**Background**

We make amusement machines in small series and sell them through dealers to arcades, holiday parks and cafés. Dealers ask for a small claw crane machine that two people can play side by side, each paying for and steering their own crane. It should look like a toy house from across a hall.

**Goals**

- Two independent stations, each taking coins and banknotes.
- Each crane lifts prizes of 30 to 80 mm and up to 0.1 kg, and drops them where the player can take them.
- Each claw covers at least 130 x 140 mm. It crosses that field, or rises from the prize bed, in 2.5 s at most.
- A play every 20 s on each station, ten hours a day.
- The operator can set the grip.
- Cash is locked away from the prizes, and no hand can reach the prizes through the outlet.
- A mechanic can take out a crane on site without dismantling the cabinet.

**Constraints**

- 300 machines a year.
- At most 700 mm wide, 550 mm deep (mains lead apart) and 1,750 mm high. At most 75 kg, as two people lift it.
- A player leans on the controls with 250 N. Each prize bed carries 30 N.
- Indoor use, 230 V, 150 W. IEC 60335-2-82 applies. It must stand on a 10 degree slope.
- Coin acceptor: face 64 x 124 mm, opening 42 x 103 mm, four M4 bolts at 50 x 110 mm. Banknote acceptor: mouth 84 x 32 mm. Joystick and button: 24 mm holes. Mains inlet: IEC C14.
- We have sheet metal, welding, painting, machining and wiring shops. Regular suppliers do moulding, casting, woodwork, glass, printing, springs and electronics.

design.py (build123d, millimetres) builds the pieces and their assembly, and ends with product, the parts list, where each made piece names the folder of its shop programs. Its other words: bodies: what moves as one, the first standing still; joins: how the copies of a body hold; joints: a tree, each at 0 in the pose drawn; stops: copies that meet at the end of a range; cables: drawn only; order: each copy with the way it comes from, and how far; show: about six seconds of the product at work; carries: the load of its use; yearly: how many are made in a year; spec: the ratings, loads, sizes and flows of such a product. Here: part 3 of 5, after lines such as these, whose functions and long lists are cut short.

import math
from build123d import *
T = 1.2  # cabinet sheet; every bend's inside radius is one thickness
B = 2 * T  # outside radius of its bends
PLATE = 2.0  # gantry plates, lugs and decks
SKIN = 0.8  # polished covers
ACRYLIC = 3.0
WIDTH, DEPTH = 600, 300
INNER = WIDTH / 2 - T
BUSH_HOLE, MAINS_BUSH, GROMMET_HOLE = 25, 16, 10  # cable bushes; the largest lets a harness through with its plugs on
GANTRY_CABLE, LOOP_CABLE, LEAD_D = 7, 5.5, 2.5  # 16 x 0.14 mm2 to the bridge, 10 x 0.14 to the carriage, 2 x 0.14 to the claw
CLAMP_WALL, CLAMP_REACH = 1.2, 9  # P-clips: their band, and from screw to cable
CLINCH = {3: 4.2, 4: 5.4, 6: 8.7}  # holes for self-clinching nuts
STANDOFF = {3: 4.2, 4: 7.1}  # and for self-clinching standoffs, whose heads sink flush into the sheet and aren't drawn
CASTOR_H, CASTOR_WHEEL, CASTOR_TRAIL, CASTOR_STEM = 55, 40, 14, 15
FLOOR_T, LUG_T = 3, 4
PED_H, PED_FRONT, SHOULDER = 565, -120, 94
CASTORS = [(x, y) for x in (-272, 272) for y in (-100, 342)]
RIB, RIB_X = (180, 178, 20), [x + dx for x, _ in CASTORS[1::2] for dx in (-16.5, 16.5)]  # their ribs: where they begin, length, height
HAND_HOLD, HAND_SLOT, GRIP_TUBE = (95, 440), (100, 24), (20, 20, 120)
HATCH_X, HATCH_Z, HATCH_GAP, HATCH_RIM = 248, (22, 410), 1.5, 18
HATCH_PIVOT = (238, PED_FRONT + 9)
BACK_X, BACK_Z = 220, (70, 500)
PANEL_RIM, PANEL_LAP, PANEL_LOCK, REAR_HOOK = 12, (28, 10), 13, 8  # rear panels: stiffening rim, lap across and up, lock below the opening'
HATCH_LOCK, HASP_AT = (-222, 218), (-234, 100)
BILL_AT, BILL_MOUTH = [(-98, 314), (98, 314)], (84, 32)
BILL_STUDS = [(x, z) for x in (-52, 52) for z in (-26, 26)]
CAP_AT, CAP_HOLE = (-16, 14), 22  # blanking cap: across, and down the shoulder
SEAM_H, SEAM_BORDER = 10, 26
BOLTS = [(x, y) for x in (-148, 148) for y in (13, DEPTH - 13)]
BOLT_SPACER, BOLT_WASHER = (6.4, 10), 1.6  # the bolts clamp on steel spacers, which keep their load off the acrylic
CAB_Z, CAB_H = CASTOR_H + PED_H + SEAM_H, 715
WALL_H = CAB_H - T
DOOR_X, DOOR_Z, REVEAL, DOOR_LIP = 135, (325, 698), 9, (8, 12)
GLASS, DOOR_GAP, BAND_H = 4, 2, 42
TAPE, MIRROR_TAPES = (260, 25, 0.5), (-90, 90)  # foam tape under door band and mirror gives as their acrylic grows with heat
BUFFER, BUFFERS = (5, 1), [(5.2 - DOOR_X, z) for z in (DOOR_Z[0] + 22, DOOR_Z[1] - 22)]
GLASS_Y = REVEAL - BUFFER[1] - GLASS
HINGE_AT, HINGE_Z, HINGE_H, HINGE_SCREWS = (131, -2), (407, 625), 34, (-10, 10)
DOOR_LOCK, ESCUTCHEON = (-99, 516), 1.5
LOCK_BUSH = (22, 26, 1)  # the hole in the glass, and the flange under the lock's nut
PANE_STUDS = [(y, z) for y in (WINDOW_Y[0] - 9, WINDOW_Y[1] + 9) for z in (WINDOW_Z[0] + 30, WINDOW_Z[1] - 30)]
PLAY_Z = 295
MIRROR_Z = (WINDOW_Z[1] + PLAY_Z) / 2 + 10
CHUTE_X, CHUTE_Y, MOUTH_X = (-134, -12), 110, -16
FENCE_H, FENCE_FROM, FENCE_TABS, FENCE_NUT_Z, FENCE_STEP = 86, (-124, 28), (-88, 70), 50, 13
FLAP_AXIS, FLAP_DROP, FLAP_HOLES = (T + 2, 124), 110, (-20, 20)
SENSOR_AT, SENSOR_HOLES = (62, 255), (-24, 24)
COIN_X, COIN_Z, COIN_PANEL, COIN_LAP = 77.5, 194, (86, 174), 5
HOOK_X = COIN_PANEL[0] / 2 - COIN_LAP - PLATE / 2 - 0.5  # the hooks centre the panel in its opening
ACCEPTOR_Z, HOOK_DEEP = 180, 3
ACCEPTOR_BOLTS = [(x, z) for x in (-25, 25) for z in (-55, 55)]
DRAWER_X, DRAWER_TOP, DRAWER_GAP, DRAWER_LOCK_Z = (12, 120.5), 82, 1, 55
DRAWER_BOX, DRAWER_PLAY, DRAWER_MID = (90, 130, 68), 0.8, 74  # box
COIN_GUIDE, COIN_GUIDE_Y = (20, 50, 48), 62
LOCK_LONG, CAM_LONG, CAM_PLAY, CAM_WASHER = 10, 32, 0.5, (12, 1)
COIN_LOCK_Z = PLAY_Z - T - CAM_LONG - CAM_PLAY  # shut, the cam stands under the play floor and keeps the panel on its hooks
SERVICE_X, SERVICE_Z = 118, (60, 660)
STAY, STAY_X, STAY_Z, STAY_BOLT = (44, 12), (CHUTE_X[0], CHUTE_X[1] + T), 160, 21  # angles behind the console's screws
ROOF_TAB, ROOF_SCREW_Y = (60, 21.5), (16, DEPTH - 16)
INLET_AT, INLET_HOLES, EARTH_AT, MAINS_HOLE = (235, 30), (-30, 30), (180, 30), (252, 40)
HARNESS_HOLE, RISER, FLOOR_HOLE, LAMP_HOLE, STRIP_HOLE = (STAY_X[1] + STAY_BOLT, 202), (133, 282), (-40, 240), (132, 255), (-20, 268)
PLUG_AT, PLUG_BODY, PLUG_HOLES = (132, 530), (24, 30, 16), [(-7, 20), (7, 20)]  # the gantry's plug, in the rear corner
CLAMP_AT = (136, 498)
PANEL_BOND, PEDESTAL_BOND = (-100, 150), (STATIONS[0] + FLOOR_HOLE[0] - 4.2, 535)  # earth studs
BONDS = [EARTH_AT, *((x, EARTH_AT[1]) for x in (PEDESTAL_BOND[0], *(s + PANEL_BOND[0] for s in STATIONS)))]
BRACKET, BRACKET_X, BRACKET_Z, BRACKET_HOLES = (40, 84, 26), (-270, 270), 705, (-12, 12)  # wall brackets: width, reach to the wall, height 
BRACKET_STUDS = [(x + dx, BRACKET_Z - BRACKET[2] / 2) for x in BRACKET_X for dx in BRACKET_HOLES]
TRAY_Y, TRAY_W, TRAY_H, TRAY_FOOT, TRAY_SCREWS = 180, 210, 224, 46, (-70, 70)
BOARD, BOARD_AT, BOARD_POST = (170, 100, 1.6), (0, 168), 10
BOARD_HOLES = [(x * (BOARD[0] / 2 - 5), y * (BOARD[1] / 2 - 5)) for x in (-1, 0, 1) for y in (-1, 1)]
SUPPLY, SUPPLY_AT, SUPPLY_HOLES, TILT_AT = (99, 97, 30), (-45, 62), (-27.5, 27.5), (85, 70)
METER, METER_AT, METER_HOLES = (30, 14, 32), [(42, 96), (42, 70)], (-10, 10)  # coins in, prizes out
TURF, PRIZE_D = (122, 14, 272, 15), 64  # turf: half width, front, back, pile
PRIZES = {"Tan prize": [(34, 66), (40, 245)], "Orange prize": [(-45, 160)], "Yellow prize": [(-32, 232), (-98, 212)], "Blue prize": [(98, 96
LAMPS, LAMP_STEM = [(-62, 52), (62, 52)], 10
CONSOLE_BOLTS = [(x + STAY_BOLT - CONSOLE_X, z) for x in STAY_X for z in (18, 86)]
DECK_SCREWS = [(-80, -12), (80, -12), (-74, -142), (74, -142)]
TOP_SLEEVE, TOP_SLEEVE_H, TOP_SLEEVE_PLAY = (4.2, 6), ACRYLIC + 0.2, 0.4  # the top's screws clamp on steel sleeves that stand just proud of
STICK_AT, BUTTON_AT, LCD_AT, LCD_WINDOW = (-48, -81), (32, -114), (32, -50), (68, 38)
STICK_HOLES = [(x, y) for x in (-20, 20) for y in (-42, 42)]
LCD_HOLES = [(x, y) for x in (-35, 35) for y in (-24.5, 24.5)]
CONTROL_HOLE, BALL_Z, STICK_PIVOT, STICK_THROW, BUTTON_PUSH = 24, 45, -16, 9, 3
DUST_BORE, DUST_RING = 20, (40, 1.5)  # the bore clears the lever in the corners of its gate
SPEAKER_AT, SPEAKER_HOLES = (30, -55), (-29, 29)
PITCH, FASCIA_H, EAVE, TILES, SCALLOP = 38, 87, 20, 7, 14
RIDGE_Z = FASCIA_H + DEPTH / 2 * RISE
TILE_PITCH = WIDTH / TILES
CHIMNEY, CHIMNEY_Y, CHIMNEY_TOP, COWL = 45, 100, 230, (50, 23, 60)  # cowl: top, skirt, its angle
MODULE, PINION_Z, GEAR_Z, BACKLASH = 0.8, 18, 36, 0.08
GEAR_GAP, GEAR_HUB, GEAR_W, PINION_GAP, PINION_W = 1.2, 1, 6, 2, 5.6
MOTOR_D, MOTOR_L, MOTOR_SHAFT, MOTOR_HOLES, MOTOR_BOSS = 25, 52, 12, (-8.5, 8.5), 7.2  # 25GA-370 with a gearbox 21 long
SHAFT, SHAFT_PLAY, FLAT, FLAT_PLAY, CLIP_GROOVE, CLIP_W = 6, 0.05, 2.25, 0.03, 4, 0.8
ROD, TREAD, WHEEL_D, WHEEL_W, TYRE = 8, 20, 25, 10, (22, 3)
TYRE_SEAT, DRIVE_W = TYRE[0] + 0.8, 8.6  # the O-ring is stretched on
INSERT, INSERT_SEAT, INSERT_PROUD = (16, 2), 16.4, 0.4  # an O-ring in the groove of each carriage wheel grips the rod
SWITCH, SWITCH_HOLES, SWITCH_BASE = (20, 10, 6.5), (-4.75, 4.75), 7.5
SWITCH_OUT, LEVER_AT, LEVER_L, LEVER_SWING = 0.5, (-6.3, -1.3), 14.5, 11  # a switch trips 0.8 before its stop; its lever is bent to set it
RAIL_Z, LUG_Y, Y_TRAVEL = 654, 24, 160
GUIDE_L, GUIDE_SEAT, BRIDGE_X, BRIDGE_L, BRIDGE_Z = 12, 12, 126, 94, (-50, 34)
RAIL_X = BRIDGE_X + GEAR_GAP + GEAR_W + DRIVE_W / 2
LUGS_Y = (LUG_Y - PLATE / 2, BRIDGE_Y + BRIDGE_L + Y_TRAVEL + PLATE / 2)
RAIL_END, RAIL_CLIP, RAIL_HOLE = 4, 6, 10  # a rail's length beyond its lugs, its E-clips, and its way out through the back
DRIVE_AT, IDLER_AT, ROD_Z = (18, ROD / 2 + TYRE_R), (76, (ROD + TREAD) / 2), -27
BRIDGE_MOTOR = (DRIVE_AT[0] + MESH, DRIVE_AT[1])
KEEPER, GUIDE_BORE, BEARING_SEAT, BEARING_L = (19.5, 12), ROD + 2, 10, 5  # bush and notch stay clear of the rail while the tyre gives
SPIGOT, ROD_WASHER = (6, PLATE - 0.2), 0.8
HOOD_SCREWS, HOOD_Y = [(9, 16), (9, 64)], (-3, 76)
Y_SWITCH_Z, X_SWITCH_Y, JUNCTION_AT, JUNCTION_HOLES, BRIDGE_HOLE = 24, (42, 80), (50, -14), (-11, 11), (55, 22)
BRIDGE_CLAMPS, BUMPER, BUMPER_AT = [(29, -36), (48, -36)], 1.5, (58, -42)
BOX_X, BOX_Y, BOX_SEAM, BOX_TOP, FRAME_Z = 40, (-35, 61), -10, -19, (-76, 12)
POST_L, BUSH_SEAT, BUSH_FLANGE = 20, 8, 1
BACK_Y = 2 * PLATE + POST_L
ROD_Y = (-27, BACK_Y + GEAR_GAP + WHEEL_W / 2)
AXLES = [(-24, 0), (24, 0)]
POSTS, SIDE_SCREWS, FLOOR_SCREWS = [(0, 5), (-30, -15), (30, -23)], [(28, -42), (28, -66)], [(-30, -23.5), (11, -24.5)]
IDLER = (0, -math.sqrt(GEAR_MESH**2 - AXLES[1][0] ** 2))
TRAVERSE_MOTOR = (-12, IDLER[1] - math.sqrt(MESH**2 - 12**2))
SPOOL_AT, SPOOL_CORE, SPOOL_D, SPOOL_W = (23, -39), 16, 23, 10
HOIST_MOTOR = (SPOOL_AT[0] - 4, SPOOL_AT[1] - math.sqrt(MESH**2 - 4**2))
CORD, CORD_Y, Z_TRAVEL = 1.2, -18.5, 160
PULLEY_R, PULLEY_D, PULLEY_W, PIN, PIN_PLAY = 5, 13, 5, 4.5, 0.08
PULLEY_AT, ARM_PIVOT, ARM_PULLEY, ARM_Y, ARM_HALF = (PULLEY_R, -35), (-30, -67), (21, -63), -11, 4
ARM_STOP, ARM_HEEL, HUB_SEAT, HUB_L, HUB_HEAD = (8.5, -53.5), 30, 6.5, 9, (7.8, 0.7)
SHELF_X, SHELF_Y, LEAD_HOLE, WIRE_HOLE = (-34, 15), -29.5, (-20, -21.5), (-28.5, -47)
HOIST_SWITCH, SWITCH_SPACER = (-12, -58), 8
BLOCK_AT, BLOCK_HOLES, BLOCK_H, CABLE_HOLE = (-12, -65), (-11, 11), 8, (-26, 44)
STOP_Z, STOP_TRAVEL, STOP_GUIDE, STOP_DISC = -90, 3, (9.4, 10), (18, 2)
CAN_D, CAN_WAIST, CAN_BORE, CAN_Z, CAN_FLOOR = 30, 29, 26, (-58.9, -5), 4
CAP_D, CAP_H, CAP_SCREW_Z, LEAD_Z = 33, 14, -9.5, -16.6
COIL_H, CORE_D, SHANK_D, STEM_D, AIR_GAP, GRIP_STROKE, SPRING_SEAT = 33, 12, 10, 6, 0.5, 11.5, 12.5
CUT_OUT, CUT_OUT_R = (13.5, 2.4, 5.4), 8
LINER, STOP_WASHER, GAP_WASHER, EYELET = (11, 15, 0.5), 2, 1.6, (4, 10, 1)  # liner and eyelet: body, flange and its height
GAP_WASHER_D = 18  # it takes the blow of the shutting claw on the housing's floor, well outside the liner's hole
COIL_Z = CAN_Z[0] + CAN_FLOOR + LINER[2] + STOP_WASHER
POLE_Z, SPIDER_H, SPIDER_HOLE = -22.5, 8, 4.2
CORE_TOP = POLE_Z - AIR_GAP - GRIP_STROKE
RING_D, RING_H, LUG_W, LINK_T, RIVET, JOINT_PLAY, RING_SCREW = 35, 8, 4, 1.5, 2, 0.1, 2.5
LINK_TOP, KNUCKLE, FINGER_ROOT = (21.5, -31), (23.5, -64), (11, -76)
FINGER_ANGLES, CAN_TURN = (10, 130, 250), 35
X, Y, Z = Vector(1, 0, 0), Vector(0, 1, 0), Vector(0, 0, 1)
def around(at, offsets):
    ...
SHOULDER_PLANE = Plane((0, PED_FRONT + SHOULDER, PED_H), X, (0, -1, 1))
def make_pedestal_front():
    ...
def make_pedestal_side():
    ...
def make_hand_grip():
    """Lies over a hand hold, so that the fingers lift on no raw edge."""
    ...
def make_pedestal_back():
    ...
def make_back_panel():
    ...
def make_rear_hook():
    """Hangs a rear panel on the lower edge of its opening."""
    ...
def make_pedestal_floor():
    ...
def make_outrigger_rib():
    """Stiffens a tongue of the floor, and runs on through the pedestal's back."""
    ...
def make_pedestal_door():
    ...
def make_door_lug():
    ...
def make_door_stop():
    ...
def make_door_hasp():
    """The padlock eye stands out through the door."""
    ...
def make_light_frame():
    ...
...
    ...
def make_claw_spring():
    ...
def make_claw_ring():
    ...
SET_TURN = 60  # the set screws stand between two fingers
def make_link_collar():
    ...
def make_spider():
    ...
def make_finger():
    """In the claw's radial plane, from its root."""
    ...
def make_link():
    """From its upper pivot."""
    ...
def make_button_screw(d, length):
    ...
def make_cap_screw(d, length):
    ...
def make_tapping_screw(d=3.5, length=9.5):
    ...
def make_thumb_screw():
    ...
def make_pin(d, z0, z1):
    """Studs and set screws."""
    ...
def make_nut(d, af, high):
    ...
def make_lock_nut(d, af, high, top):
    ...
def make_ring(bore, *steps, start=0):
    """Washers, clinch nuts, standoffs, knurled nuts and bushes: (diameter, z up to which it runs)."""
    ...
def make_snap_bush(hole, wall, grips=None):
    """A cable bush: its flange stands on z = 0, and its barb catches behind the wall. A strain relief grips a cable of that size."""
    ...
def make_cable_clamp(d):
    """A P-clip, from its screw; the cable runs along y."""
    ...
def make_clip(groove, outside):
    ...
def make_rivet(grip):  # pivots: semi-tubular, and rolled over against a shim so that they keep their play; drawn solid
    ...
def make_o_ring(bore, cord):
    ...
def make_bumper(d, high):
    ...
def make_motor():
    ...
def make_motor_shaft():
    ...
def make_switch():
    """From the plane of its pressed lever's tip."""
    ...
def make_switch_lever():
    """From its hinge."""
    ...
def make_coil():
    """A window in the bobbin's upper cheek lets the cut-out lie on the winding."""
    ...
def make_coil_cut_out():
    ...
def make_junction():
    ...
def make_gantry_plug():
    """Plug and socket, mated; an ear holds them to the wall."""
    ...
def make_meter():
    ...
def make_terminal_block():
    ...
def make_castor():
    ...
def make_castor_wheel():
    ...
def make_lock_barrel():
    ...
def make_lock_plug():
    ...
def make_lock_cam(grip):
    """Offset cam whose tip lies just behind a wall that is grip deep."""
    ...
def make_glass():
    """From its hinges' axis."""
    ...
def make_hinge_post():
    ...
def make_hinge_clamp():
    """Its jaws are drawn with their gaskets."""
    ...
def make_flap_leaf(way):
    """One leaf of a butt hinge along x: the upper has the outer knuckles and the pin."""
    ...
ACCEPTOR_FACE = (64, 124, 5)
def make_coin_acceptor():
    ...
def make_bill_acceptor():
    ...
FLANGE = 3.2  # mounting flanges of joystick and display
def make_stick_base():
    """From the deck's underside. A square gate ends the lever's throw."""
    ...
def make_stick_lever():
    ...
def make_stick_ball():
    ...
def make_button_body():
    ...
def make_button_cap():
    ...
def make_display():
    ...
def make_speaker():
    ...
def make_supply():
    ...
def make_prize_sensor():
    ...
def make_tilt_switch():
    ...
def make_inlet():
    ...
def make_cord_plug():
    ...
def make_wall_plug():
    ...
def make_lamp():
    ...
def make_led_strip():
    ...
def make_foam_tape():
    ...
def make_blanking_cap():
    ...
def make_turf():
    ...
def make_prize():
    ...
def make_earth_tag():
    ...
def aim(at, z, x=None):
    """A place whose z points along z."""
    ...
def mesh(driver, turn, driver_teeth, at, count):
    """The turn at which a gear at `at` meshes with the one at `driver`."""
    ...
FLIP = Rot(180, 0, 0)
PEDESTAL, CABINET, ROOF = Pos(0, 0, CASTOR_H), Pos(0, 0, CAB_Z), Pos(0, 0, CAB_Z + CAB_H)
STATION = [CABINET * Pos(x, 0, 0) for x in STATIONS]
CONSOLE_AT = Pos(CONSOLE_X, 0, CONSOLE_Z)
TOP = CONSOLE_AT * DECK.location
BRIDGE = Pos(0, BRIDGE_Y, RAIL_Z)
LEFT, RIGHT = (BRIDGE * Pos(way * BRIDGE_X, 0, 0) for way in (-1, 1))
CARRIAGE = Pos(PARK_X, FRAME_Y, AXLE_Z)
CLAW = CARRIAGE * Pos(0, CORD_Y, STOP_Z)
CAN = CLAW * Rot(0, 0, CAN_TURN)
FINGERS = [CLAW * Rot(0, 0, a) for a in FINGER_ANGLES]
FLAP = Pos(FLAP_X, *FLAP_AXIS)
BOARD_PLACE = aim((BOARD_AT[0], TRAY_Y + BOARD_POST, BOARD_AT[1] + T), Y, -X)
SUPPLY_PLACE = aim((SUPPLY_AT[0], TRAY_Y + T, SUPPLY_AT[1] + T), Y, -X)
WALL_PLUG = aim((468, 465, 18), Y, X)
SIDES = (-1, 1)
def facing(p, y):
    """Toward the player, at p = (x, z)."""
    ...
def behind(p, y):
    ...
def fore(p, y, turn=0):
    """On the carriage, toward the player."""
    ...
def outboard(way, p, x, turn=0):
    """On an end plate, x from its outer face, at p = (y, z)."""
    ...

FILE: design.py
AXLE_TURNS = [(p, mesh(IDLER, 0, GEAR_Z, p, GEAR_Z)) for p in AXLES]
MOTORS = [outboard(-1, BRIDGE_MOTOR, -PLATE), fore(TRAVERSE_MOTOR, PLATE), fore(HOIST_MOTOR, PLATE)]
MOTOR_TURNS = [mesh(a, 0, GEAR_Z, b, PINION_Z) for a, b in ((DRIVE_AT, BRIDGE_MOTOR), (IDLER, TRAVERSE_MOTOR), (SPOOL_AT, HOIST_MOTOR))]
ROTORS = [m * Rot(0, 0, turn) for m, turn in zip(MOTORS, MOTOR_TURNS)]
WHEEL_X = GEAR_GAP + GEAR_W
SHAFT_PLACES = [(BRIDGE * aim((-DRIVE_L / 2, *DRIVE_AT), X), DRIVE_L), *((fore(p, AXLE_FROM, turn) * FLIP, AXLE_L) for p, turn in AXLE_TURNS), (fore(SPOOL_AT, SPOOL_FROM) * FLIP, SPOOL_SHAFT_L)]
CLIPS = [aim((at * Pos(0, 0, z + 0.05)).position, Plane(at).z_dir, -Z) for at, long in SHAFT_PLACES for z in (CLIP_AT, long - CLIP_AT - CLIP_W)]

# Limit switches: front, back, left, right, landing and top
SWITCHES = [
    *(RIGHT * aim((-PLATE - SWITCH[2] / 2, y, Y_SWITCH_Z), Y * way, -Z) for y, way in Y_SWITCHES),
    LEFT * aim((X_STOP, X_SWITCH_Y[0], BRIDGE_Z[0] + PLATE + SWITCH[2] / 2), X),
    RIGHT * aim((-PLATE - BUMPER, X_SWITCH_Y[1], BRIDGE_Z[0] - SWITCH[2] / 2), -X),
    CARRIAGE * aim((HOIST_SWITCH[0], -SWITCH[2] / 2, HOIST_SWITCH[1]), -Z, X),
    CARRIAGE * aim((HOIST_SWITCH[0], -1.5 * SWITCH[2] - SWITCH_SPACER, HOIST_SWITCH[1]), -Z, X),
]
LEVERS = [at * Pos(LEVER_AT[0], 0, LEVER_AT[1]) * Rot(0, -LEVER_SWING * (k in (1, 3)), 0) for k, at in enumerate(SWITCHES)]

# Cam locks: the place of each barrel, its cam's turn from that place's y, and what its nut grips
DOOR_LOCK_Y = GLASS_Y - ESCUTCHEON
STATION_LOCKS = [(facing(DOOR_LOCK, DOOR_LOCK_Y), 90, ESCUTCHEON + GLASS + LOCK_BUSH[2]), (facing((COIN_X, DRAWER_LOCK_Z), 0), 0, T), (facing((COIN_X, COIN_LOCK_Z), -T), 0, T)]
LOCKS = [(s * at, turn, grip) for s in STATION for at, turn, grip in STATION_LOCKS] + [(PEDESTAL * facing(HATCH_LOCK, PED_FRONT), 90, T)]
REAR_PANELS = [*((s, SERVICE_X, SERVICE_Z) for s in STATION), (PEDESTAL, BACK_X, BACK_Z)]
LOCKS += [(at * behind((0, top - PANEL_LOCK), DEPTH + T), 180, T) for at, _, (_, top) in REAR_PANELS]
PLUGS = [at * Rot(0, 0, turn) for at, turn, _ in LOCKS]

PANES = [(-INNER, 1), (T / 2, 1), (INNER, -1)]  # each wall's inner face, and the way into the chamber
PIVOTS = [PEDESTAL * aim((*HATCH_PIVOT, z), Z * way) for z, way in zip(HATCH_Z, (1, -1))]
TILE_PLACES = [ROOF * Pos((k + 0.5) * TILE_PITCH - WIDTH / 2, DEPTH / 2, RIDGE_Z) for k in range(TILES)]
CHIMNEY_X = (-2 * TILE_PITCH, 2 * TILE_PITCH)
FENCE_HOLES = [behind((FENCE_TABS[0], PLAY_Z + FENCE_NUT_Z), CHUTE_Y - T), aim((MOUTH_X - T, FENCE_TABS[1], PLAY_Z + FENCE_NUT_Z), X)]
RIVET_Y = PLATE / 2 + 2 * JOINT_PLAY + LINK_T
RIVET_GRIPS = (LUG_W + LINK_T + 2 * JOINT_PLAY, PLATE + LINK_T + 2 * JOINT_PLAY, LUG_W + PLATE + 2 * JOINT_PLAY)
RINGS = [CLAW * Rot(0, 0, FINGER_ANGLES[0] + SET_TURN) * Pos(0, 0, LINK_TOP[1] + dz) for dz in (-1.5 * RING_H - JOINT_PLAY, RING_H / 2 + JOINT_PLAY)]
DECK_STUDS = around(STICK_AT, STICK_HOLES) + around(LCD_AT, LCD_HOLES)
CORNER_CLAMP = facing(CLAMP_AT, DEPTH - T) * Rot(0, 0, 180)
CLAMPS = [outboard(1, p, 0) for p in BRIDGE_CLAMPS]
WHEELS = [fore(p, y + WHEEL_W / 2, turn) for p, turn in AXLE_TURNS for y in ROD_Y]
RAILS = [behind((way * RAIL_X, RAIL_Z), RAIL_FROM) for way in SIDES]
METERS = [aim((x, TRAY_Y + T, z + T), Y, -X) for x, z in METER_AT]

# Earth studs, each turned the way its tag points: the inlet's own and three more in the cabinet's back, then service panels and pedestal
EARTHS = [
    *(CABINET * facing(p, DEPTH) * Rot(0, 0, 90) for p in BONDS),
    *(s * facing(PANEL_BOND, DEPTH + T) * Rot(0, 0, -90) for s in STATION),
    PEDESTAL * facing(PEDESTAL_BOND, DEPTH) * Rot(0, 0, -90),
]

# What each station has
EACH = {
    "Door frame": [Pos(0, 0, sum(DOOR_Z) / 2)],
    "Play floor": [Pos(0, 0, PLAY_Z)],
    "Chute": [Pos()],
    "Prize pocket": [Pos()],
    "Drawer sleeve": [Pos(DRAWER_MID, T, T)],
    "Coin guide": [Pos(COIN_X, T + COIN_GUIDE_Y, SLEEVE_H + B)],
    "Console stay": [Pos(x, T, 0) for x in STAY_X],
    "Service panel": [Pos(0, DEPTH, 0)],
    "Mirror": [Pos(0, DEPTH - TAPE[2], MIRROR_Z)],
    "Mirror tape": [facing((x, MIRROR_Z), DEPTH) * Rot(0, 0, 90) for x in MIRROR_TAPES],
    "Fence": [Pos(0, 0, PLAY_Z)],
    "Fence nut": [at * FLIP for at in FENCE_HOLES],
    "Fence screw": [at * Pos(0, 0, T + ACRYLIC) for at in FENCE_HOLES],
    "Front guard": [Pos(0, REVEAL + T, PLAY_Z)],
    "Turf": [Pos(0, 0, PLAY_Z)],
    **{name: [Pos(*p, PLAY_Z + TURF[3]) * Rot(0, 0, p[0]) for p in places] for name, places in PRIZES.items()},
    "Prize flap": [FLAP],
    "Flap hinge": [FLAP],
    "Flap leaf": [FLAP],
    "Flap stud": [FLAP * behind((x, 11), -2 - T) for x in FLAP_HOLES],
    "Flap screw": [FLAP * facing((x, -11), -2) for x in FLAP_HOLES],
    "Flap nut": [FLAP * behind((x, z), y) for z, y in ((11, -1), (-11, 2)) for x in FLAP_HOLES],
    "Prize sensor": [aim((CHUTE_X[0], *SENSOR_AT), X)],
    "Sensor nut": [aim((CHUTE_X[0] - T, SENSOR_AT[0] + d, SENSOR_AT[1]), -X) for d in SENSOR_HOLES],
    "Sensor screw": [aim((CHUTE_X[0] + 2, SENSOR_AT[0] + d, SENSOR_AT[1]), X) for d in SENSOR_HOLES],
    "Door glass": [Pos(*HINGE_AT, 0)],
    "Door band": [Pos(0, GLASS_Y - TAPE[2], DOOR_Z[1] - DOOR_GAP)],
    "Band tape": [facing(((DOOR_GAP - DOOR_X + HINGE_AT[0]) / 2, DOOR_Z[1] - DOOR_GAP - BAND_H / 2), GLASS_Y)],
    "Escutcheon": [Pos(DOOR_LOCK[0], GLASS_Y, DOOR_LOCK[1])],
    "Lock bush": [behind(DOOR_LOCK, GLASS_Y + GLASS)],
    "Door buffer": [behind(p, REVEAL) for p in BUFFERS],
    "Hinge post": [Pos(*HINGE_AT, z) for z in HINGE_Z],
    "Hinge clamp": [Pos(*HINGE_AT, z) for z in HINGE_Z],
    "Hinge screw": [behind(p, REVEAL + T) for p in HINGE_HOLES],
    "Coin panel": [Pos(COIN_X, 0, COIN_Z)],
    "Panel hook": [Pos(COIN_X + way * HOOK_X, 0, COIN_Z - COIN_PANEL[1] / 2 + COIN_LAP) for way in SIDES],
    "Coin acceptor": [facing((COIN_X, ACCEPTOR_Z), -T)],
    "Acceptor screw": [facing(p, -T - ACCEPTOR_FACE[2]) for p in around((COIN_X, ACCEPTOR_Z), ACCEPTOR_BOLTS)],
    "Acceptor nut": [behind(p, 0) for p in around((COIN_X, ACCEPTOR_Z), ACCEPTOR_BOLTS)],
    "Drawer front": [Pos(DRAWER_MID, 0, 0)],
    "Drawer box": [Pos(DRAWER_MID, T, T)],
    "Tray": [Pos(0, TRAY_Y, T)],
    "Tray screw": [Pos(x, TRAY_Y + TRAY_FOOT - 9, B) for x in TRAY_SCREWS],
    "Main board": [BOARD_PLACE],
    "Board post": [BOARD_PLACE * Pos(*p, -BOARD_POST) for p in BOARD_HOLES],
    "Board screw": [BOARD_PLACE * Pos(*p, BOARD[2]) for p in BOARD_HOLES],
    "Power supply": [SUPPLY_PLACE],
    "Supply screw": [SUPPLY_PLACE * Pos(x, 0, -T) * FLIP for x in SUPPLY_HOLES],
    "Tilt switch": [aim((TILT_AT[0], TRAY_Y + T, TILT_AT[1] + T), Y, -X)],
    "Tilt screw": [behind((TILT_AT[0], TILT_AT[1] + T + 20), TRAY_Y + T + 2)],
    "Meter": METERS,
    "Meter screw": [at * Pos(x, 0, -T) * FLIP for at in METERS for x in METER_HOLES],
    "Lamp": [Pos(*p, WALL_H) for p in LAMPS],
    "Lamp nut": [Pos(*p, CAB_H) for p in LAMPS],
    "Roof screw": [Pos(0, y, WALL_H - T) * FLIP for y in ROOF_SCREW_Y],

    "Cable bush": [behind(HARNESS_HOLE, T), Pos(*RISER, PLAY_Z), Pos(*FLOOR_HOLE, T), Pos(*FLOOR_HOLE, -SEAM_H), Pos(*LAMP_HOLE, CAB_H)],
    "Gantry plug": [facing(PLUG_AT, DEPTH - T)],
    "Corner stud": [facing(p, DEPTH) for p in CORNER_STUDS],
    "Corner nut": [facing(p, DEPTH - T - 2 * CLAMP_WALL) for p in CORNER_STUDS],
    "Cable clamp": [CORNER_CLAMP, CLAMPS[0]],
    # console
    "Console wall": [CONSOLE_AT],
    "Console pan": [CONSOLE_AT],
    "Console rim": [TOP * Pos(0, 0, -2 * PLATE)],
    "Console deck": [TOP * Pos(0, 0, -PLATE)],
    "Console top": [TOP],
    "Console nut": [CONSOLE_AT * facing(p, -T) for p in CONSOLE_BOLTS],
    "Console screw": [CONSOLE_AT * behind(p, T + PLATE) for p in CONSOLE_BOLTS],
    "Rim nut": [TOP * Pos(*p, -2 * PLATE) * FLIP for p in DECK_SCREWS],
    "Top sleeve": [TOP * Pos(*p, 0) for p in DECK_SCREWS],
    "Top screw": [TOP * Pos(*p, TOP_SLEEVE_H) for p in DECK_SCREWS],
    "Deck stud": [TOP * Pos(*p, 0) * FLIP for p in DECK_STUDS],
    "Deck nut": [TOP * Pos(*p, -PLATE - FLANGE) * FLIP for p in DECK_STUDS],
    "Joystick base": [TOP * Pos(*STICK_AT, -PLATE)],
    "Joystick lever": [TOP * Pos(*STICK_AT, STICK_PIVOT)],
    "Joystick ball": [TOP * Pos(*STICK_AT, BALL_Z)],
    "Dust ring": [TOP * Pos(*STICK_AT, ACRYLIC)],
    "Button body": [TOP * Pos(*BUTTON_AT, ACRYLIC)],
    "Button cap": [TOP * Pos(*BUTTON_AT, ACRYLIC)],
    "Button nut": [TOP * Pos(*BUTTON_AT, -PLATE) * FLIP],
    "Display": [TOP * Pos(*LCD_AT, -PLATE)],
    "Speaker": [CONSOLE_AT * Pos(*SPEAKER_AT, T)],
    "Speaker screw": [CONSOLE_AT * Pos(SPEAKER_AT[0] + x, SPEAKER_AT[1], 0) * FLIP for x in SPEAKER_HOLES],
    # bridge
    "Rail": RAILS,
    "Rail clip": [at * Pos(0, 0, z + 0.05) * Rot(0, 0, 90) for at in RAILS for z in RAIL_GROOVES],
    "Left plate": [LEFT],
    "Right plate": [RIGHT],
    "Cross rod": [BRIDGE * aim((-CROSS_ROD_L / 2, *p), X) for p in CROSS_RODS],
    "Rod washer": [outboard(way, p, 0) for way in SIDES for p in CROSS_RODS],
    "Rod screw": [outboard(way, p, ROD_WASHER) for way in SIDES for p in CROSS_RODS],
    "Guide bush": [behind((way * RAIL_X, RAIL_Z), LUG_Y) for way in SIDES],
    "Left bearing": [outboard(-1, DRIVE_AT, -PLATE - BEARING_L)],
    "Right bearing": [outboard(1, DRIVE_AT, -PLATE - BEARING_L)],
    "Bearing screw": [outboard(1, p, -PLATE - BEARING_L) * FLIP for p in BEARING_SCREWS],
    "Drive shaft": [SHAFT_PLACES[0][0]],
    "Shaft spacer": [outboard(1, DRIVE_AT, GEAR_GAP)],
    "Drive wheel": [outboard(way, DRIVE_AT, WHEEL_X) for way in SIDES],
    "Tyre": [outboard(way, DRIVE_AT, WHEEL_X + DRIVE_W / 2) for way in SIDES],
    "Idler wheel": [outboard(way, IDLER_AT, IDLER_X) for way in SIDES],
    "Wheel sleeve": [outboard(way, IDLER_AT, 0) for way in SIDES],
    "Wheel screw": [outboard(way, IDLER_AT, BUSHES["wheel sleeve"][-1][1]) for way in SIDES],
    "Wheel nut": [outboard(way, IDLER_AT, -PLATE) * FLIP for way in SIDES],
    "Grommet": [outboard(1, BRIDGE_HOLE, -PLATE) * FLIP, CARRIAGE * behind(WIRE_HOLE, PLATE)],
    "Lead grip": [CARRIAGE * Pos(*LEAD_HOLE, FRAME_Z[0] + PLATE)],
    "Loop grip": [CARRIAGE * Pos(*CABLE_HOLE, FRAME_Z[0] - SKIN) * FLIP],
    "Motor hood": [LEFT * Pos(0, 0, BRIDGE_Z[1])],
    "Hood screw": [LEFT * Pos(*p, BRIDGE_Z[1] + SKIN) for p in HOOD_SCREWS],
    "Hood nut": [LEFT * Pos(*p, BRIDGE_Z[1] - PLATE) * FLIP for p in HOOD_SCREWS],
    "Bumper": [outboard(1, BUMPER_AT, -PLATE)],
    "Loop clamp": CLAMPS[1:],
    "Clamp screw": [at * Pos(0, 0, 2 * CLAMP_WALL) for at in CLAMPS],
    "Junction block": [outboard(1, JUNCTION_AT, 0)],
    "Junction screw": [outboard(1, JUNCTION_AT, -PLATE) * Pos(d, 0, 0) * FLIP for d in JUNCTION_HOLES],
    "Motor": MOTORS,
    "Motor shaft": ROTORS,
    "Motor screw": [m * Pos(x, 0, PLATE) for m in MOTORS for x in MOTOR_HOLES],
    "Pinion": [r * Pos(0, 0, PLATE + PINION_GAP) for r in ROTORS],
    "Gear": [outboard(-1, DRIVE_AT, GEAR_GAP), *(fore(p, -GEAR_GAP, turn) for p, turn in AXLE_TURNS), fore(SPOOL_AT, -GEAR_GAP)],
    "Clip": CLIPS,
    "Limit switch": SWITCHES,
    "Switch lever": LEVERS,
    "Switch screw": [
        *(outboard(1, (y - way * (SWITCH_OUT + SWITCH_BASE), Y_SWITCH_Z + d), -PLATE - SWITCH[2]) * FLIP for y, way in Y_SWITCHES for d in SWITCH_HOLES),
        *(LEFT * Pos(*p, BRIDGE_Z[0] + PLATE + SWITCH[2]) for p in LEFT_SWITCH_HOLES),
        *(RIGHT * Pos(*p, BRIDGE_Z[0] - SWITCH[2]) * FLIP for p in RIGHT_SWITCH_HOLES),
    ],
    # carriage
    "Carriage frame": [CARRIAGE],
    "Back plate": [CARRIAGE * Pos(0, BACK_Y, 0)],
    "Frame post": [CARRIAGE * behind(p, 0) for p in POSTS],
    "Post screw": [CARRIAGE * behind(p, BACK_Y) for p in POSTS],
    "Axle bush": [*(fore(p, 0) for p in AXLES + [SPOOL_AT]), *(fore(p, BACK_Y) * FLIP for p in AXLES + [SPOOL_AT])],
    "Axle": [at for at, _ in SHAFT_PLACES[1:3]],
    "Axle spacer": [fore(p, ROD_Y[0] + WHEEL_W / 2) * FLIP for p in AXLES],
    "Wheel": WHEELS,
    "Wheel insert": [at * Pos(0, 0, WHEEL_W / 2) for at in WHEELS],
    "Idler gear": [fore(IDLER, -GEAR_GAP)],
    "Idler sleeve": [fore(IDLER, 0)],
    "Idler screw": [fore(IDLER, -BUSHES["idler sleeve"][-1][1])],
    "Idler nut": [CARRIAGE * behind(IDLER, PLATE)],
    "Spool shaft": [SHAFT_PLACES[3][0]],
    "Spool": [fore(SPOOL_AT, CORD_Y - SPOOL_W / 2) * FLIP],
    "Pulley": [fore(p, CORD_Y + PULLEY_W / 2) for p in (PULLEY_AT, ARM_PULLEY)],
    "Pulley post": [fore(PULLEY_AT, 0)],
    "Slack arm": [CARRIAGE * Pos(ARM_PIVOT[0], ARM_Y, ARM_PIVOT[1])],
    "Arm hub": [fore(ARM_PIVOT, ARM_Y + HUB_L)],
    "Arm post": [fore(ARM_PIVOT, 0)],
    "Arm stop": [fore(ARM_STOP, PLATE)],
    "Arm sleeve": [fore(ARM_PULLEY, ARM_Y - PLATE)],
    "Pulley stud": [fore(PULLEY_AT, PLATE)],
    "Pivot stud": [fore(ARM_PIVOT, PLATE)],
    "Arm stud": [fore(ARM_PULLEY, ARM_Y)],
    "Post nut": [fore(ARM_PIVOT, -BUSHES["arm post"][-1][1]), *(fore(p, -BUSHES["pulley post"][-1][1]) for p in (PULLEY_AT, ARM_PULLEY))],
    "Switch spacer": [CARRIAGE * Pos(0, -SWITCH[2], 0)],
    "Stack screw": [fore(p, -2 * SWITCH[2] - SWITCH_SPACER) for p in HOIST_SWITCH_HOLES],
    "Terminal block": [CARRIAGE * behind(BLOCK_AT, PLATE)],
    "Block screw": [CARRIAGE * behind(BLOCK_AT, PLATE) * Pos(x, 0, BLOCK_H) for x in BLOCK_HOLES],
    "Stop guide": [CARRIAGE * Pos(0, CORD_Y, FRAME_Z[0] + STOP_GUIDE[1]) * FLIP],
    "Top stop": [CLAW],
    "Stop collar": [CLAW * Pos(0, 0, STOP_L) * FLIP],
    "Stop spring": [CLAW * Pos(0, 0, STOP_DISC[1])],
    "Front cover": [CARRIAGE],
    "Rear cover": [CARRIAGE],
    "Cover screw": [*(CARRIAGE * aim((way * BOX_X, *p), X * way) for way in SIDES for p in SIDE_SCREWS), *(CARRIAGE * Pos(*p, FRAME_Z[0] - SKIN) * FLIP for p in FLOOR_SCREWS)],
    "Cover nut": [*(CARRIAGE * aim((way * (BOX_X - SKIN - PLATE), *p), X * -way) for way in SIDES for p in SIDE_SCREWS), *(CARRIAGE * Pos(*p, FRAME_Z[0] + PLATE) for p in FLOOR_SCREWS)],
    # claw
    "Claw housing": [CAN * Pos(0, 0, CAN_Z[0])],
    "Claw cap": [CAN],
    "Cap screw": [CAN * aim((way * CAP_D / 2, 0, CAP_SCREW_Z), X * way) for way in SIDES],
    "Cord eyelet": [CLAW * Pos(0, 0, CAN_Z[1] - EYELET[2])],
    "Lead sleeve": [CAN * facing((0, LEAD_Z), 0.3 - CAN_BORE / 2)],
    "Plunger liner": [CLAW * Pos(0, 0, CAN_Z[0] + CAN_FLOOR)],
    "Stop washer": [CLAW * Pos(0, 0, COIL_Z - STOP_WASHER)],
    "Coil": [CAN * Pos(0, 0, COIL_Z)],
    "Coil cut-out": [CAN * Pos(0, CUT_OUT_R, COIL_Z + COIL_H - 1.5)],
    "Cord cup": [CLAW * Pos(0, 0, CUP_Z)],
    "Cord spring": [CLAW * Pos(0, 0, CUP_Z + CUP_FLANGE)],
    "Pole piece": [CAN * Pos(0, 0, CAN_Z[1]) * FLIP],
    "Plunger": [CLAW * Pos(0, 0, SPIDER_TOP)],
    "Claw spring": [CLAW * Pos(0, 0, CORE_TOP - SPRING_SEAT)],
    "Gap washer": [CLAW * Pos(0, 0, SPIDER_TOP)],
    "Spider": [FINGERS[0] * Pos(0, 0, FINGER_ROOT[1])],
    "Spider screw": [CLAW * Pos(0, 0, SPIDER_TOP - SPIDER_H) * FLIP],
    "Claw ring": RINGS,
    "Ring screw": [at * aim((CAN_WAIST / 2 + 3, 0, RING_H / 2), X) for at in (*RINGS, RINGS[0] * Pos(0, 0, RING_H + JOINT_PLAY))],
    "Link collar": [FINGERS[0] * Pos(0, 0, LINK_TOP[1])],
    "Finger": [f * Pos(FINGER_ROOT[0], 0, FINGER_ROOT[1]) for f in FINGERS],
    "Link": [f * Pos(LINK_TOP[0], PLATE / 2 + JOINT_PLAY, LINK_TOP[1]) for f in FINGERS],
    "Link rivet": [f * behind(LINK_TOP, RIVET_Y) for f in FINGERS],
    "Knuckle rivet": [f * behind(KNUCKLE, RIVET_Y) for f in FINGERS],
    "Root rivet": [f * behind(FINGER_ROOT, PLATE / 2 + JOINT_PLAY + LUG_W) for f in FINGERS],
}

PLACES = {name: [s * at for s in STATION for at in places] for name, places in EACH.items()} | {
    "Pedestal front": [PEDESTAL],
    "Pedestal side": [PEDESTAL * Pos(x, 0, 0) for x in (-WIDTH / 2, INNER)],
    "Hand grip": [PEDESTAL * aim((way * (INNER - GRIP_TUBE[0] / 2), HAND_HOLD[0] - GRIP_TUBE[2] / 2, HAND_HOLD[1] + (HAND_SLOT[1] + GRIP_TUBE[1]) / 2), Y) for way in SIDES],
    "Pedestal back": [PEDESTAL * Pos(0, DEPTH, 0)],
    "Outrigger rib": [PEDESTAL * Pos(x, RIB[0], FLOOR_T) for x in RIB_X],
    "Pedestal floor": [PEDESTAL],
    "Back panel": [PEDESTAL * Pos(0, DEPTH, 0)],
    "Rear hook": [at * Pos(way * (half - PLATE / 2 - 0.5), DEPTH, sill) * Rot(0, 0, 180) for at, half, (sill, _) in REAR_PANELS for way in SIDES],
    "Pedestal door": [PEDESTAL * Pos(0, PED_FRONT, 0)],
    "Door lug": [PEDESTAL * Pos(*HATCH_PIVOT, z) for z in (HATCH_Z[0] - LUG_T, HATCH_Z[1])],
    "Door stop": [PEDESTAL * Pos(-HATCH_X, PED_FRONT + T, z) for z in (HATCH_Z[0] + 30, HATCH_Z[1] - 30)],
    "Door sleeve": PIVOTS,
    "Pivot screw": [at * Pos(0, 0, BUSHES["door sleeve"][-1][1]) for at in PIVOTS],
    "Door hasp": [PEDESTAL * Pos(HASP_AT[0] + 2, PED_FRONT + T, HASP_AT[1])],
    "Bill acceptor": [PEDESTAL * facing(p, PED_FRONT + T) for p in BILL_AT],
    "Bill stud": [PEDESTAL * behind(p, PED_FRONT) for at in BILL_AT for p in around(at, BILL_STUDS)],
    "Bill nut": [PEDESTAL * behind(p, PED_FRONT + T + 3) for at in BILL_AT for p in around(at, BILL_STUDS)],
    "Castor": [PEDESTAL * Pos(*p, 0) for p in CASTORS],
    "Castor wheel": [aim((x, y + CASTOR_TRAIL, CASTOR_WHEEL / 2), X) for x, y in CASTORS],
    "Castor nut": [PEDESTAL * Pos(*p, FLOOR_T) for p in CASTORS],
    "Blanking cap": [PEDESTAL * SHOULDER_PLANE.location * Pos(CAP_AT[0], -CAP_AT[1])],
    "Light frame": [PEDESTAL * Pos(0, 0, PED_H)],
    "Light strip": [PEDESTAL * Pos(0, DEPTH / 2, PED_H)],
    "Bolt spacer": [PEDESTAL * Pos(*p, PED_H) for p in BOLTS],
    "Bolt washer": [PEDESTAL * Pos(*p, PED_H - T) * FLIP for p in BOLTS],
    "Cabinet bolt": [PEDESTAL * Pos(*p, PED_H - T - BOLT_WASHER) * FLIP for p in BOLTS],
    "Cabinet nut": [CABINET * Pos(*p, T) for p in BOLTS],
    "Cabinet shell": [CABINET],
    "Cabinet back": [CABINET * Pos(0, DEPTH, 0)],
    "Wall bracket": [CABINET * Pos(x, DEPTH, BRACKET_Z) for x in BRACKET_X],
    "Bracket stud": [CABINET * behind(p, DEPTH - T) for p in BRACKET_STUDS],
    "Bracket nut": [CABINET * behind(p, DEPTH + PLATE) for p in BRACKET_STUDS],
    "Cabinet floor": [CABINET],
    "Partition": [CABINET],
    "Rail lug": [CABINET * Pos(0, y, RAIL_Z) for y in LUGS_Y],
    "Floor grommet": [STATION[0] * Pos(*STRIP_HOLE, T)],
    "Mains bush": [CABINET * aim((T / 2, *MAINS_HOLE), X)],
    "Pane": [CABINET * Pos(x + min(way * ACRYLIC, 0), 0, 0) for x, way in PANES],
    "Glazing strip": [CABINET * Pos(x + way * ACRYLIC + min(way * T, 0), y, 0) for x, way in PANES for y, _ in PANE_STUDS[::2]],
    "Pane stud": [CABINET * aim((x - way * T, *p), X * way) for x, way in PANES for p in PANE_STUDS],
    "Pane nut": [CABINET * aim((x + way * (ACRYLIC + T), *p), X * way) for x, way in PANES for p in PANE_STUDS],
    "Lock barrel": [at for at, _, _ in LOCKS],
    "Lock plug": PLUGS,
    "Lock nut": [at * Pos(0, 0, -grip) * FLIP * Rot(0, 0, turn / 2) for at, turn, grip in LOCKS],
    "Door cam": PLUGS[0:6:3],
    "Drawer cam": PLUGS[1:6:3] + PLUGS[6:7],
    "Panel cam": PLUGS[2:6:3] + PLUGS[7:],
    "Cam washer": [at * Pos(0, 0, -LOCK_LONG - 2.2) * FLIP for at in PLUGS],
    "Cam screw": [at * Pos(0, 0, -LOCK_LONG - 2.2 - CAM_WASHER[1]) * FLIP for at in PLUGS],
    "Mains inlet": [CABINET * behind(INLET_AT, DEPTH)],
    "Inlet screw": [CABINET * behind((INLET_AT[0] + x, INLET_AT[1]), DEPTH + 3) for x in INLET_HOLES],
    "Cord plug": [CABINET * behind((INLET_AT[0] - 10, INLET_AT[1]), DEPTH)],
    "Wall plug": [WALL_PLUG],
    "Earth stud": EARTHS,
    "Earth tag": [at * Pos(0, 0, T) for at in EARTHS],
    "Earth nut": [at * Pos(0, 0, T + 0.8) for at in EARTHS],
    "Ceiling": [ROOF * Pos(0, 0, -T)],
    "Fascia": [ROOF, ROOF * Pos(0, DEPTH, 0) * Rot(0, 0, 180)],
    "Gable": [ROOF * Pos(way * (INNER + T / 2), DEPTH / 2, 0) for way in SIDES],
    "Gable pane": [ROOF * Pos(x, DEPTH / 2, 0) for x in (-INNER, INNER - ACRYLIC)],
    "Roof sheet": [ROOF * Pos(0, DEPTH / 2, RIDGE_Z)],
    "Pink tile": TILE_PLACES[::2],
    "White tile": TILE_PLACES[1::2],
    "Chimney": [ROOF * Pos(x, CHIMNEY_Y, CHIMNEY_Z) for x in CHIMNEY_X],
    "Chimney cowl": [ROOF * Pos(x, CHIMNEY_Y, CHIMNEY_TOP) for x in CHIMNEY_X],
}


def placed(name, piece):
    return [at * piece for at in PLACES[name]]


if __name__ == "__main__":
    assembly = Compound(children=[
        *placed("Pedestal floor", make_pedestal_floor()),  # Pedestal floor
        *placed("Pedestal front", make_pedestal_front()),  # Pedestal front
        *placed("Pedestal side", make_pedestal_side()),  # Pedestal side
        *placed("Hand grip", make_hand_grip()),  # Hand grip
        *placed("Pedestal back", make_pedestal_back()),  # Pedestal back
        *placed("Outrigger rib", make_outrigger_rib()),  # Outrigger rib
        *placed("Back panel", make_back_panel()),  # Back panel
        *placed("Rear hook", make_rear_hook()),  # Rear hook
        *placed("Pedestal door", make_pedestal_door()),  # Pedestal door
        *placed("Door lug", make_door_lug()),  # Door lug
        *placed("Door stop", make_door_stop()),  # Door stop
        *placed("Door hasp", make_door_hasp()),  # Door hasp
        *placed("Door sleeve", make_door_sleeve()),  # Door sleeve
        *placed("Light frame", make_light_frame()),  # Light frame
        *placed("Cabinet shell", make_cabinet_shell()),  # Cabinet shell
        *placed("Cabinet back", make_cabinet_back()),  # Cabinet back
        *placed("Cabinet floor", make_cabinet_floor()),  # Cabinet floor
        *placed("Partition", make_partition()),  # Partition
        *placed("Door frame", make_door_frame()),  # Door frame
        *placed("Play floor", make_play_floor()),  # Play floor
        *placed("Chute", make_chute()),  # Chute
        *placed("Console stay", make_console_stay()),  # Console stay
        *placed("Prize pocket", make_prize_pocket()),  # Prize pocket
        *placed("Drawer sleeve", make_drawer_sleeve()),  # Drawer sleeve
        *placed("Coin guide", make_coin_guide()),  # Coin guide
        *placed("Rail lug", make_rail_lug()),  # Rail lug
        *placed("Service panel", make_service_panel()),  # Service panel
        *placed("Wall bracket", make_wall_bracket()),  # Wall bracket
        *placed("Mirror", make_mirror()),  # Mirror
        *placed("Pane", make_pane()),  # Pane
        *placed("Glazing strip", make_glazing_strip()),  # Glazing strip
        *placed("Fence", make_fence()),  # Fence
        *placed("Front guard", make_front_guard()),  # Front guard
        *placed("Prize flap", make_prize_flap()),  # Prize flap
        *placed("Door band", make_door_band()),  # Door band
        *placed("Escutcheon", make_escutcheon()),  # Escutcheon
        *placed("Coin panel", make_coin_panel()),  # Coin panel
        *placed("Panel hook", make_panel_hook()),  # Panel hook
        *placed("Drawer front", make_drawer_front()),  # Drawer front
        *placed("Drawer box", make_drawer_box()),  # Drawer box
        *placed("Tray", make_tray()),  # Tray
        *placed("Main board", make_main_board()),  # Main board
        *placed("Console wall", make_console_wall()),  # Console wall
        *placed("Console pan", make_console_pan()),  # Console pan
        *placed("Console rim", make_console_rim()),  # Console rim
        *placed("Console deck", make_console_deck()),  # Console deck
        *placed("Console top", make_console_top()),  # Console top
        *placed("Ceiling", make_ceiling()),  # Ceiling
        *placed("Fascia", make_fascia()),  # Fascia
        *placed("Gable", make_gable()),  # Gable
        *placed("Gable pane", make_gable_pane()),  # Gable pane
        *placed("Roof sheet", make_roof_sheet()),  # Roof sheet
        *placed("Pink tile", make_tile()),  # Pink tile
        *placed("White tile", make_tile()),  # White tile
        *placed("Chimney", make_chimney()),  # Chimney
        *placed("Chimney cowl", make_chimney_cowl()),  # Chimney cowl
        *placed("Rail", make_rail()),  # Rail
        *placed("Cross rod", make_cross_rod()),  # Cross rod
        *placed("Left plate", make_left_plate()),  # Left plate
        *placed("Right plate", make_right_plate()),  # Right plate
        *placed("Motor hood", make_motor_hood()),  # Motor hood
        *placed("Guide bush", make_guide_bush()),  # Guide bush
        *placed("Left bearing", make_left_bearing()),  # Left bearing
        *placed("Right bearing", make_right_bearing()),  # Right bearing
        *placed("Drive shaft", make_drive_shaft()),  # Drive shaft
        *placed("Shaft spacer", make_shaft_spacer()),  # Shaft spacer
        *placed("Drive wheel", make_drive_wheel()),  # Drive wheel
        *placed("Idler wheel", make_idler_wheel()),  # Idler wheel
        *placed("Wheel sleeve", make_wheel_sleeve()),  # Wheel sleeve
        *placed("Gear", make_gear()),  # Gear
        *placed("Pinion", make_pinion()),  # Pinion
        *placed("Carriage frame", make_carriage_frame()),  # Carriage frame
        *placed("Back plate", make_back_plate()),  # Back plate
        *placed("Axle", make_axle()),  # Axle
        *placed("Axle spacer", make_axle_spacer()),  # Axle spacer
        *placed("Wheel", make_wheel()),  # Wheel
        *placed("Idler gear", make_idler_gear()),  # Idler gear
        *placed("Idler sleeve", make_idler_sleeve()),  # Idler sleeve
        *placed("Spool shaft", make_spool_shaft()),  # Spool shaft
        *placed("Spool", make_spool()),  # Spool
        *placed("Pulley", make_pulley()),  # Pulley
        *placed("Pulley post", make_pulley_post()),  # Pulley post
        *placed("Slack arm", make_slack_arm()),  # Slack arm
        *placed("Arm hub", make_arm_hub()),  # Arm hub
        *placed("Arm post", make_arm_post()),  # Arm post
        *placed("Arm sleeve", make_arm_sleeve()),  # Arm sleeve
        *placed("Switch spacer", make_switch_spacer()),  # Switch spacer
        *placed("Stop guide", make_stop_guide()),  # Stop guide
        *placed("Top stop", make_top_stop()),  # Top stop
        *placed("Stop collar", make_stop_collar()),  # Stop collar
        *placed("Stop spring", make_stop_spring()),  # Stop spring
        *placed("Front cover", make_front_cover()),  # Front cover
        *placed("Rear cover", make_rear_cover()),  # Rear cover
        *placed("Claw housing", make_claw_housing()),  # Claw housing
        *placed("Claw cap", make_claw_cap()),  # Claw cap
        *placed("Pole piece", make_pole_piece()),  # Pole piece
        *placed("Cord cup", make_cord_cup()),  # Cord cup
        *placed("Cord spring", make_cord_spring()),  # Cord spring
        *placed("Plunger", make_plunger()),  # Plunger
        *placed("Claw spring", make_claw_spring()),  # Claw spring
        *placed("Spider", make_spider()),  # Spider
        *placed("Claw ring", make_claw_ring()),  # Claw ring
        *placed("Link collar", make_link_collar()),  # Link collar
        *placed("Finger", make_finger()),  # Finger
        *placed("Link", make_link()),  # Link
        *placed("Grommet", make_snap_bush(GROMMET_HOLE, PLATE)),  # Grommet
        *placed("Loop grip", make_snap_bush(GROMMET_HOLE, SKIN, LOOP_CABLE)),  # Loop grip
        *placed("Lead grip", make_snap_bush(GROMMET_HOLE, PLATE, LEAD_D)),  # Lead grip
        *placed("Floor grommet", make_snap_bush(GROMMET_HOLE, T)),  # Floor grommet
        *placed("Tan prize", make_prize()),  # Tan prize
        *placed("Orange prize", make_prize()),  # Orange prize
        *placed("Yellow prize", make_prize()),  # Yellow prize
        *placed("Blue prize", make_prize()),  # Blue prize
        *placed("Turf", make_turf()),  # Turf
        *placed("Tray screw", make_tapping_screw()),  # Tray screw
        *placed("Tilt screw", make_tapping_screw()),  # Tilt screw
        *placed("Roof screw", make_tapping_screw()),  # Roof screw
        *placed("Inlet screw", make_tapping_screw()),  # Inlet screw
        *placed("Pivot screw", make_button_screw(4, 8)),  # Pivot screw
        *placed("Cabinet bolt", make_button_screw(6, 20)),  # Cabinet bolt
        *placed("Flap screw", make_button_screw(3, 10)),  # Flap screw
        *placed("Sensor screw", make_button_screw(3, 6)),  # Sensor screw
        *placed("Hinge screw", make_button_screw(3, 6)),  # Hinge screw
        *placed("Acceptor screw", make_button_screw(4, 12)),  # Acceptor screw
        *placed("Board screw", make_button_screw(3, 6)),  # Board screw
        *placed("Supply screw", make_button_screw(3, 4)),  # Supply screw
        *placed("Console screw", make_button_screw(4, 8)),  # Console screw
        *placed("Top screw", make_button_screw(4, 10)),  # Top screw
        *placed("Speaker screw", make_button_screw(3, 6)),  # Speaker screw
        *placed("Cam screw", make_button_screw(4, 8)),  # Cam screw
        *placed("Rod screw", make_button_screw(4, 10)),  # Rod screw
        *placed("Wheel screw", make_button_screw(4, 25)),  # Wheel screw
        *placed("Hood screw", make_button_screw(3, 5)),  # Hood screw
        *placed("Junction screw", make_button_screw(3, 6)),  # Junction screw
        *placed("Clamp screw", make_button_screw(3, 5)),  # Clamp screw
        *placed("Bearing screw", make_button_screw(3, 8)),  # Bearing screw
        *placed("Meter screw", make_button_screw(3, 6)),  # Meter screw

        *placed("Motor screw", make_button_screw(3, 5)),  # Motor screw
        *placed("Post screw", make_button_screw(3, 6)),  # Post screw
        *placed("Idler screw", make_button_screw(4, 12)),  # Idler screw
        *placed("Cover screw", make_button_screw(3, 5)),  # Cover screw
        *placed("Cap screw", make_button_screw(3, 8)),  # Cap screw
        *placed("Spider screw", make_button_screw(4, 16)),  # Spider screw
        *placed("Block screw", make_cap_screw(2, 10)),  # Block screw
        *placed("Switch screw", make_cap_screw(2, 10)),  # Switch screw
        *placed("Stack screw", make_cap_screw(2, 25)),  # Stack screw
        *placed("Ring screw", make_pin(RING_SCREW, -3, 0)),  # Ring screw
        *placed("Bill stud", make_pin(4, 0, 10)),  # Bill stud
        *placed("Earth stud", make_pin(4, 0, 10)),  # Earth stud
        *placed("Bracket stud", make_pin(4, 0, 10)),  # Bracket stud
        *placed("Flap stud", make_pin(3, 0, 8)),  # Flap stud
        *placed("Corner stud", make_pin(3, 0, 8)),  # Corner stud
        *placed("Pane stud", make_pin(3, 0, 10)),  # Pane stud
        *placed("Deck stud", make_pin(3, 0, 10)),  # Deck stud
        *placed("Pulley stud", make_pin(3, 0, 30)),  # Pulley stud
        *placed("Pivot stud", make_pin(3, 0, 22)),  # Pivot stud
        *placed("Arm stud", make_pin(3, 0, 15)),  # Arm stud
        *placed("Bill nut", make_lock_nut(4, 7, 3.2, 5)),  # Bill nut
        *placed("Acceptor nut", make_lock_nut(4, 7, 3.2, 5)),  # Acceptor nut
        *placed("Earth nut", make_lock_nut(4, 7, 3.2, 5)),  # Earth nut
        *placed("Bracket nut", make_lock_nut(4, 7, 3.2, 5)),  # Bracket nut
        *placed("Flap nut", make_lock_nut(3, 5.5, 2.4, 4)),  # Flap nut
        *placed("Corner nut", make_lock_nut(3, 5.5, 2.4, 4)),  # Corner nut
        *placed("Deck nut", make_lock_nut(3, 5.5, 2.4, 4)),  # Deck nut
        *placed("Post nut", make_lock_nut(3, 5.5, 2.4, 4)),  # Post nut
        *placed("Pane nut", make_nut(3, 5.5, 2.4)),  # Pane nut
        *placed("Castor nut", make_lock_nut(10, 16, 8.4, 11.4)),  # Castor nut
        *placed("Lamp nut", make_nut(10, 16, 5)),  # Lamp nut
        *placed("Fence nut", make_ring(4, (CLINCH[4], 0), (7.9, 2), start=-0.9)),  # Fence nut
        *placed("Fence screw", make_thumb_screw()),  # Fence screw
        *placed("Cabinet nut", make_ring(6, (CLINCH[6], 0), (11, 4), start=-0.9)),  # Cabinet nut
        *placed("Console nut", make_ring(4, (CLINCH[4], 0), (7.9, 2), start=-0.9)),  # Console nut
        *placed("Rim nut", make_ring(4, (CLINCH[4], 0), (7.9, 2), start=-0.9)),  # Rim nut
        *placed("Cover nut", make_ring(3, (CLINCH[3], 0), (6.3, 1.5), start=-0.9)),  # Cover nut
        *placed("Hood nut", make_ring(3, (CLINCH[3], 0), (6.3, 1.5), start=-0.9)),  # Hood nut
        *placed("Wheel nut", make_ring(4, (CLINCH[4], 0), (7.9, 2), start=-0.9)),  # Wheel nut
        *placed("Idler nut", make_ring(4, (CLINCH[4], 0), (7.9, 2), start=-0.9)),  # Idler nut
        *placed("Sensor nut", make_ring(3, (CLINCH[3], 0), (6.3, 1.5), start=-0.9)),  # Sensor nut
        *placed("Board post", make_ring(3, (STANDOFF[3], BOARD_POST))),  # Board post
        *placed("Frame post", make_ring(3, (STANDOFF[3], PLATE + POST_L))),  # Frame post
        *placed("Arm stop", make_ring(4, (STANDOFF[4] + 0.06, PLATE), (STANDOFF[4], 16))),  # Arm stop
        *placed("Cam washer", make_ring(4.3, CAM_WASHER)),  # Cam washer
        *placed("Rod washer", make_ring(4.3, (9, ROD_WASHER))),  # Rod washer
        *placed("Bolt washer", make_ring(6.4, (12, BOLT_WASHER))),  # Bolt washer
        *placed("Bolt spacer", make_ring(BOLT_SPACER[0], (BOLT_SPACER[1], SEAM_H))),  # Bolt spacer
        *placed("Top sleeve", make_ring(TOP_SLEEVE[0], (TOP_SLEEVE[1], TOP_SLEEVE_H))),  # Top sleeve
        *placed("Lock bush", make_ring(19.2, (LOCK_BUSH[0] - 0.2, 0), LOCK_BUSH[1:], start=0.3 - GLASS)),  # Lock bush
        *placed("Stop washer", make_ring(10.5, (20, STOP_WASHER))),  # Stop washer
        *placed("Plunger liner", make_ring(SHANK_D + 0.1, (LINER[0], 0), LINER[1:], start=-3.5)),  # Plunger liner
        *placed("Cord eyelet", make_ring(2, EYELET[1:], (EYELET[0], EYELET[2] - CAN_Z[1]))),  # Cord eyelet
        *placed("Lead sleeve", make_ring(LEAD_D, (5.4, 0), (LEAD_MOUTH + 0.2, 5), start=-1.5)),  # Lead sleeve
        *placed("Cable clamp", make_cable_clamp(GANTRY_CABLE)),  # Cable clamp
        *placed("Loop clamp", make_cable_clamp(LOOP_CABLE)),  # Loop clamp
        *placed("Gap washer", make_ring(6.4, (GAP_WASHER_D, GAP_WASHER))),  # Gap washer
        *placed("Clip", make_clip(CLIP_GROOVE, 9)),  # Clip
        *placed("Rail clip", make_clip(RAIL_CLIP, 12)),  # Rail clip
        *placed("Tyre", make_o_ring(*TYRE)),  # Tyre
        *placed("Wheel insert", make_o_ring(*INSERT)),  # Wheel insert
        *placed("Bumper", make_bumper(10, BUMPER)),  # Bumper
        *placed("Door buffer", make_bumper(*BUFFER)),  # Door buffer
        *placed("Mirror tape", make_foam_tape()),  # Mirror tape
        *placed("Band tape", make_foam_tape()),  # Band tape
        *placed("Link rivet", make_rivet(RIVET_GRIPS[0])),  # Link rivet
        *placed("Knuckle rivet", make_rivet(RIVET_GRIPS[1])),  # Knuckle rivet
        *placed("Root rivet", make_rivet(RIVET_GRIPS[2])),  # Root rivet
        *placed("Axle bush", make_ring(SHAFT, (BUSH_SEAT + 0.03, 0), (12, BUSH_FLANGE), start=-3)),  # Axle bush
        *placed("Cable bush", make_snap_bush(BUSH_HOLE, T)),  # Cable bush
        *placed("Mains bush", make_snap_bush(MAINS_BUSH, T)),  # Mains bush
        *placed("Blanking cap", make_blanking_cap()),  # Blanking cap
        *placed("Motor", make_motor()),  # Motor
        *placed("Motor shaft", make_motor_shaft()),  # Motor shaft
        *placed("Limit switch", make_switch()),  # Limit switch
        *placed("Switch lever", make_switch_lever()),  # Switch lever
        *placed("Coil", make_coil()),  # Coil
        *placed("Coil cut-out", make_coil_cut_out()),  # Coil cut-out
        *placed("Junction block", make_junction()),  # Junction block
        *placed("Gantry plug", make_gantry_plug()),  # Gantry plug
        *placed("Meter", make_meter()),  # Meter
        *placed("Terminal block", make_terminal_block()),  # Terminal block
        *placed("Castor", make_castor()),  # Castor
        *placed("Castor wheel", make_castor_wheel()),  # Castor wheel
        *placed("Lock barrel", make_lock_barrel()),  # Lock barrel
        *placed("Lock plug", make_lock_plug()),  # Lock plug
        *placed("Lock nut", make_nut(19, 22, 3)),  # Lock nut
        *placed("Door cam", make_lock_cam(REVEAL + T - DOOR_LOCK_Y)),  # Door cam
        *placed("Drawer cam", make_lock_cam(T)),  # Drawer cam
        *placed("Panel cam", make_lock_cam(B)),  # Panel cam
        *placed("Door glass", make_glass()),  # Door glass
        *placed("Hinge post", make_hinge_post()),  # Hinge post
        *placed("Hinge clamp", make_hinge_clamp()),  # Hinge clamp
        *placed("Flap hinge", make_flap_leaf(1)),  # Flap hinge
        *placed("Flap leaf", make_flap_leaf(-1)),  # Flap leaf
        *placed("Coin acceptor", make_coin_acceptor()),  # Coin acceptor
        *placed("Bill acceptor", make_bill_acceptor()),  # Bill acceptor
        *placed("Joystick base", make_stick_base()),  # Joystick base
        *placed("Joystick lever", make_stick_lever()),  # Joystick lever
        *placed("Joystick ball", make_stick_ball()),  # Joystick ball
        *placed("Dust ring", make_ring(DUST_BORE, DUST_RING)),  # Dust ring
        *placed("Button body", make_button_body()),  # Button body
        *placed("Button cap", make_button_cap()),  # Button cap
        *placed("Button nut", make_ring(CONTROL_HOLE, (32, 6))),  # Button nut
        *placed("Display", make_display()),  # Display
        *placed("Speaker", make_speaker()),  # Speaker
        *placed("Power supply", make_supply()),  # Power supply
        *placed("Prize sensor", make_prize_sensor()),  # Prize sensor
        *placed("Tilt switch", make_tilt_switch()),  # Tilt switch
        *placed("Mains inlet", make_inlet()),  # Mains inlet
        *placed("Cord plug", make_cord_plug()),  # Cord plug
        *placed("Wall plug", make_wall_plug()),  # Wall plug
        *placed("Earth tag", make_earth_tag()),  # Earth tag
        *placed("Lamp", make_lamp()),  # Lamp
        *placed("Light strip", make_led_strip()),  # Light strip
    ])

# ---------------------------------------------------------------- pieces
STEEL, STAINLESS, TURNED, SHAFTING = "steel DC01", "stainless steel 304", "free-cutting steel 11SMnPb30", "stainless steel 303"
STRONG, BRASS, POM, PMMA, WIRE = "structural steel S355", "brass C360", "acetal (POM)", "acrylic", "spring steel"
PINK, WHITE, IVORY, BLACK = "#d48fa6 paint", "#e9eaec paint", "#f2f1ec plastic", "black plastic"
CHROME, NICKEL, ZINC, CLEAR = "chrome", "nickel", "zinc steel", "clear"
GEARMOTOR = "DC gear motor 25GA-370 24 V 3 W, 34:1, 160 rpm, 0.08 N m"
MICROSWITCH = "subminiature microswitch 30 V 0.1 A, hinge lever 0.16 N"
CASTOR = "swivel castor 40 with brake, M10 stem"
LOCK = "cam lock 19 x 10, quarter turn"
GLASS_HINGE = "clamp hinge for 4 mm glass, with gaskets"
BUTT_HINGE = "butt hinge 56 x 32"
JOYSTICK = "arcade joystick with four microswitches and lamp 12 V"
BUTTON = "illuminated push button 60 with microswitch 12 V"
FOAM_TAPE = f"clear double-sided foam tape {TAPE[1]} x {TAPE[2]}, {TAPE[0]} long"


def made(folder, material, finish):
    return {"folder": folder, "material": material, "finish": finish, **({"set": True} if folder.replace("_", " ") in STAKED else {})}


def standard(name, **more):
    return {"bought": name, **more}


def locked(name):
    """A screw that is sold with a dry locking patch on its thread (DIN 267-28), which is harmless beside acrylic and can be undone for service."""
    return standard(f"{name} with nylon patch")
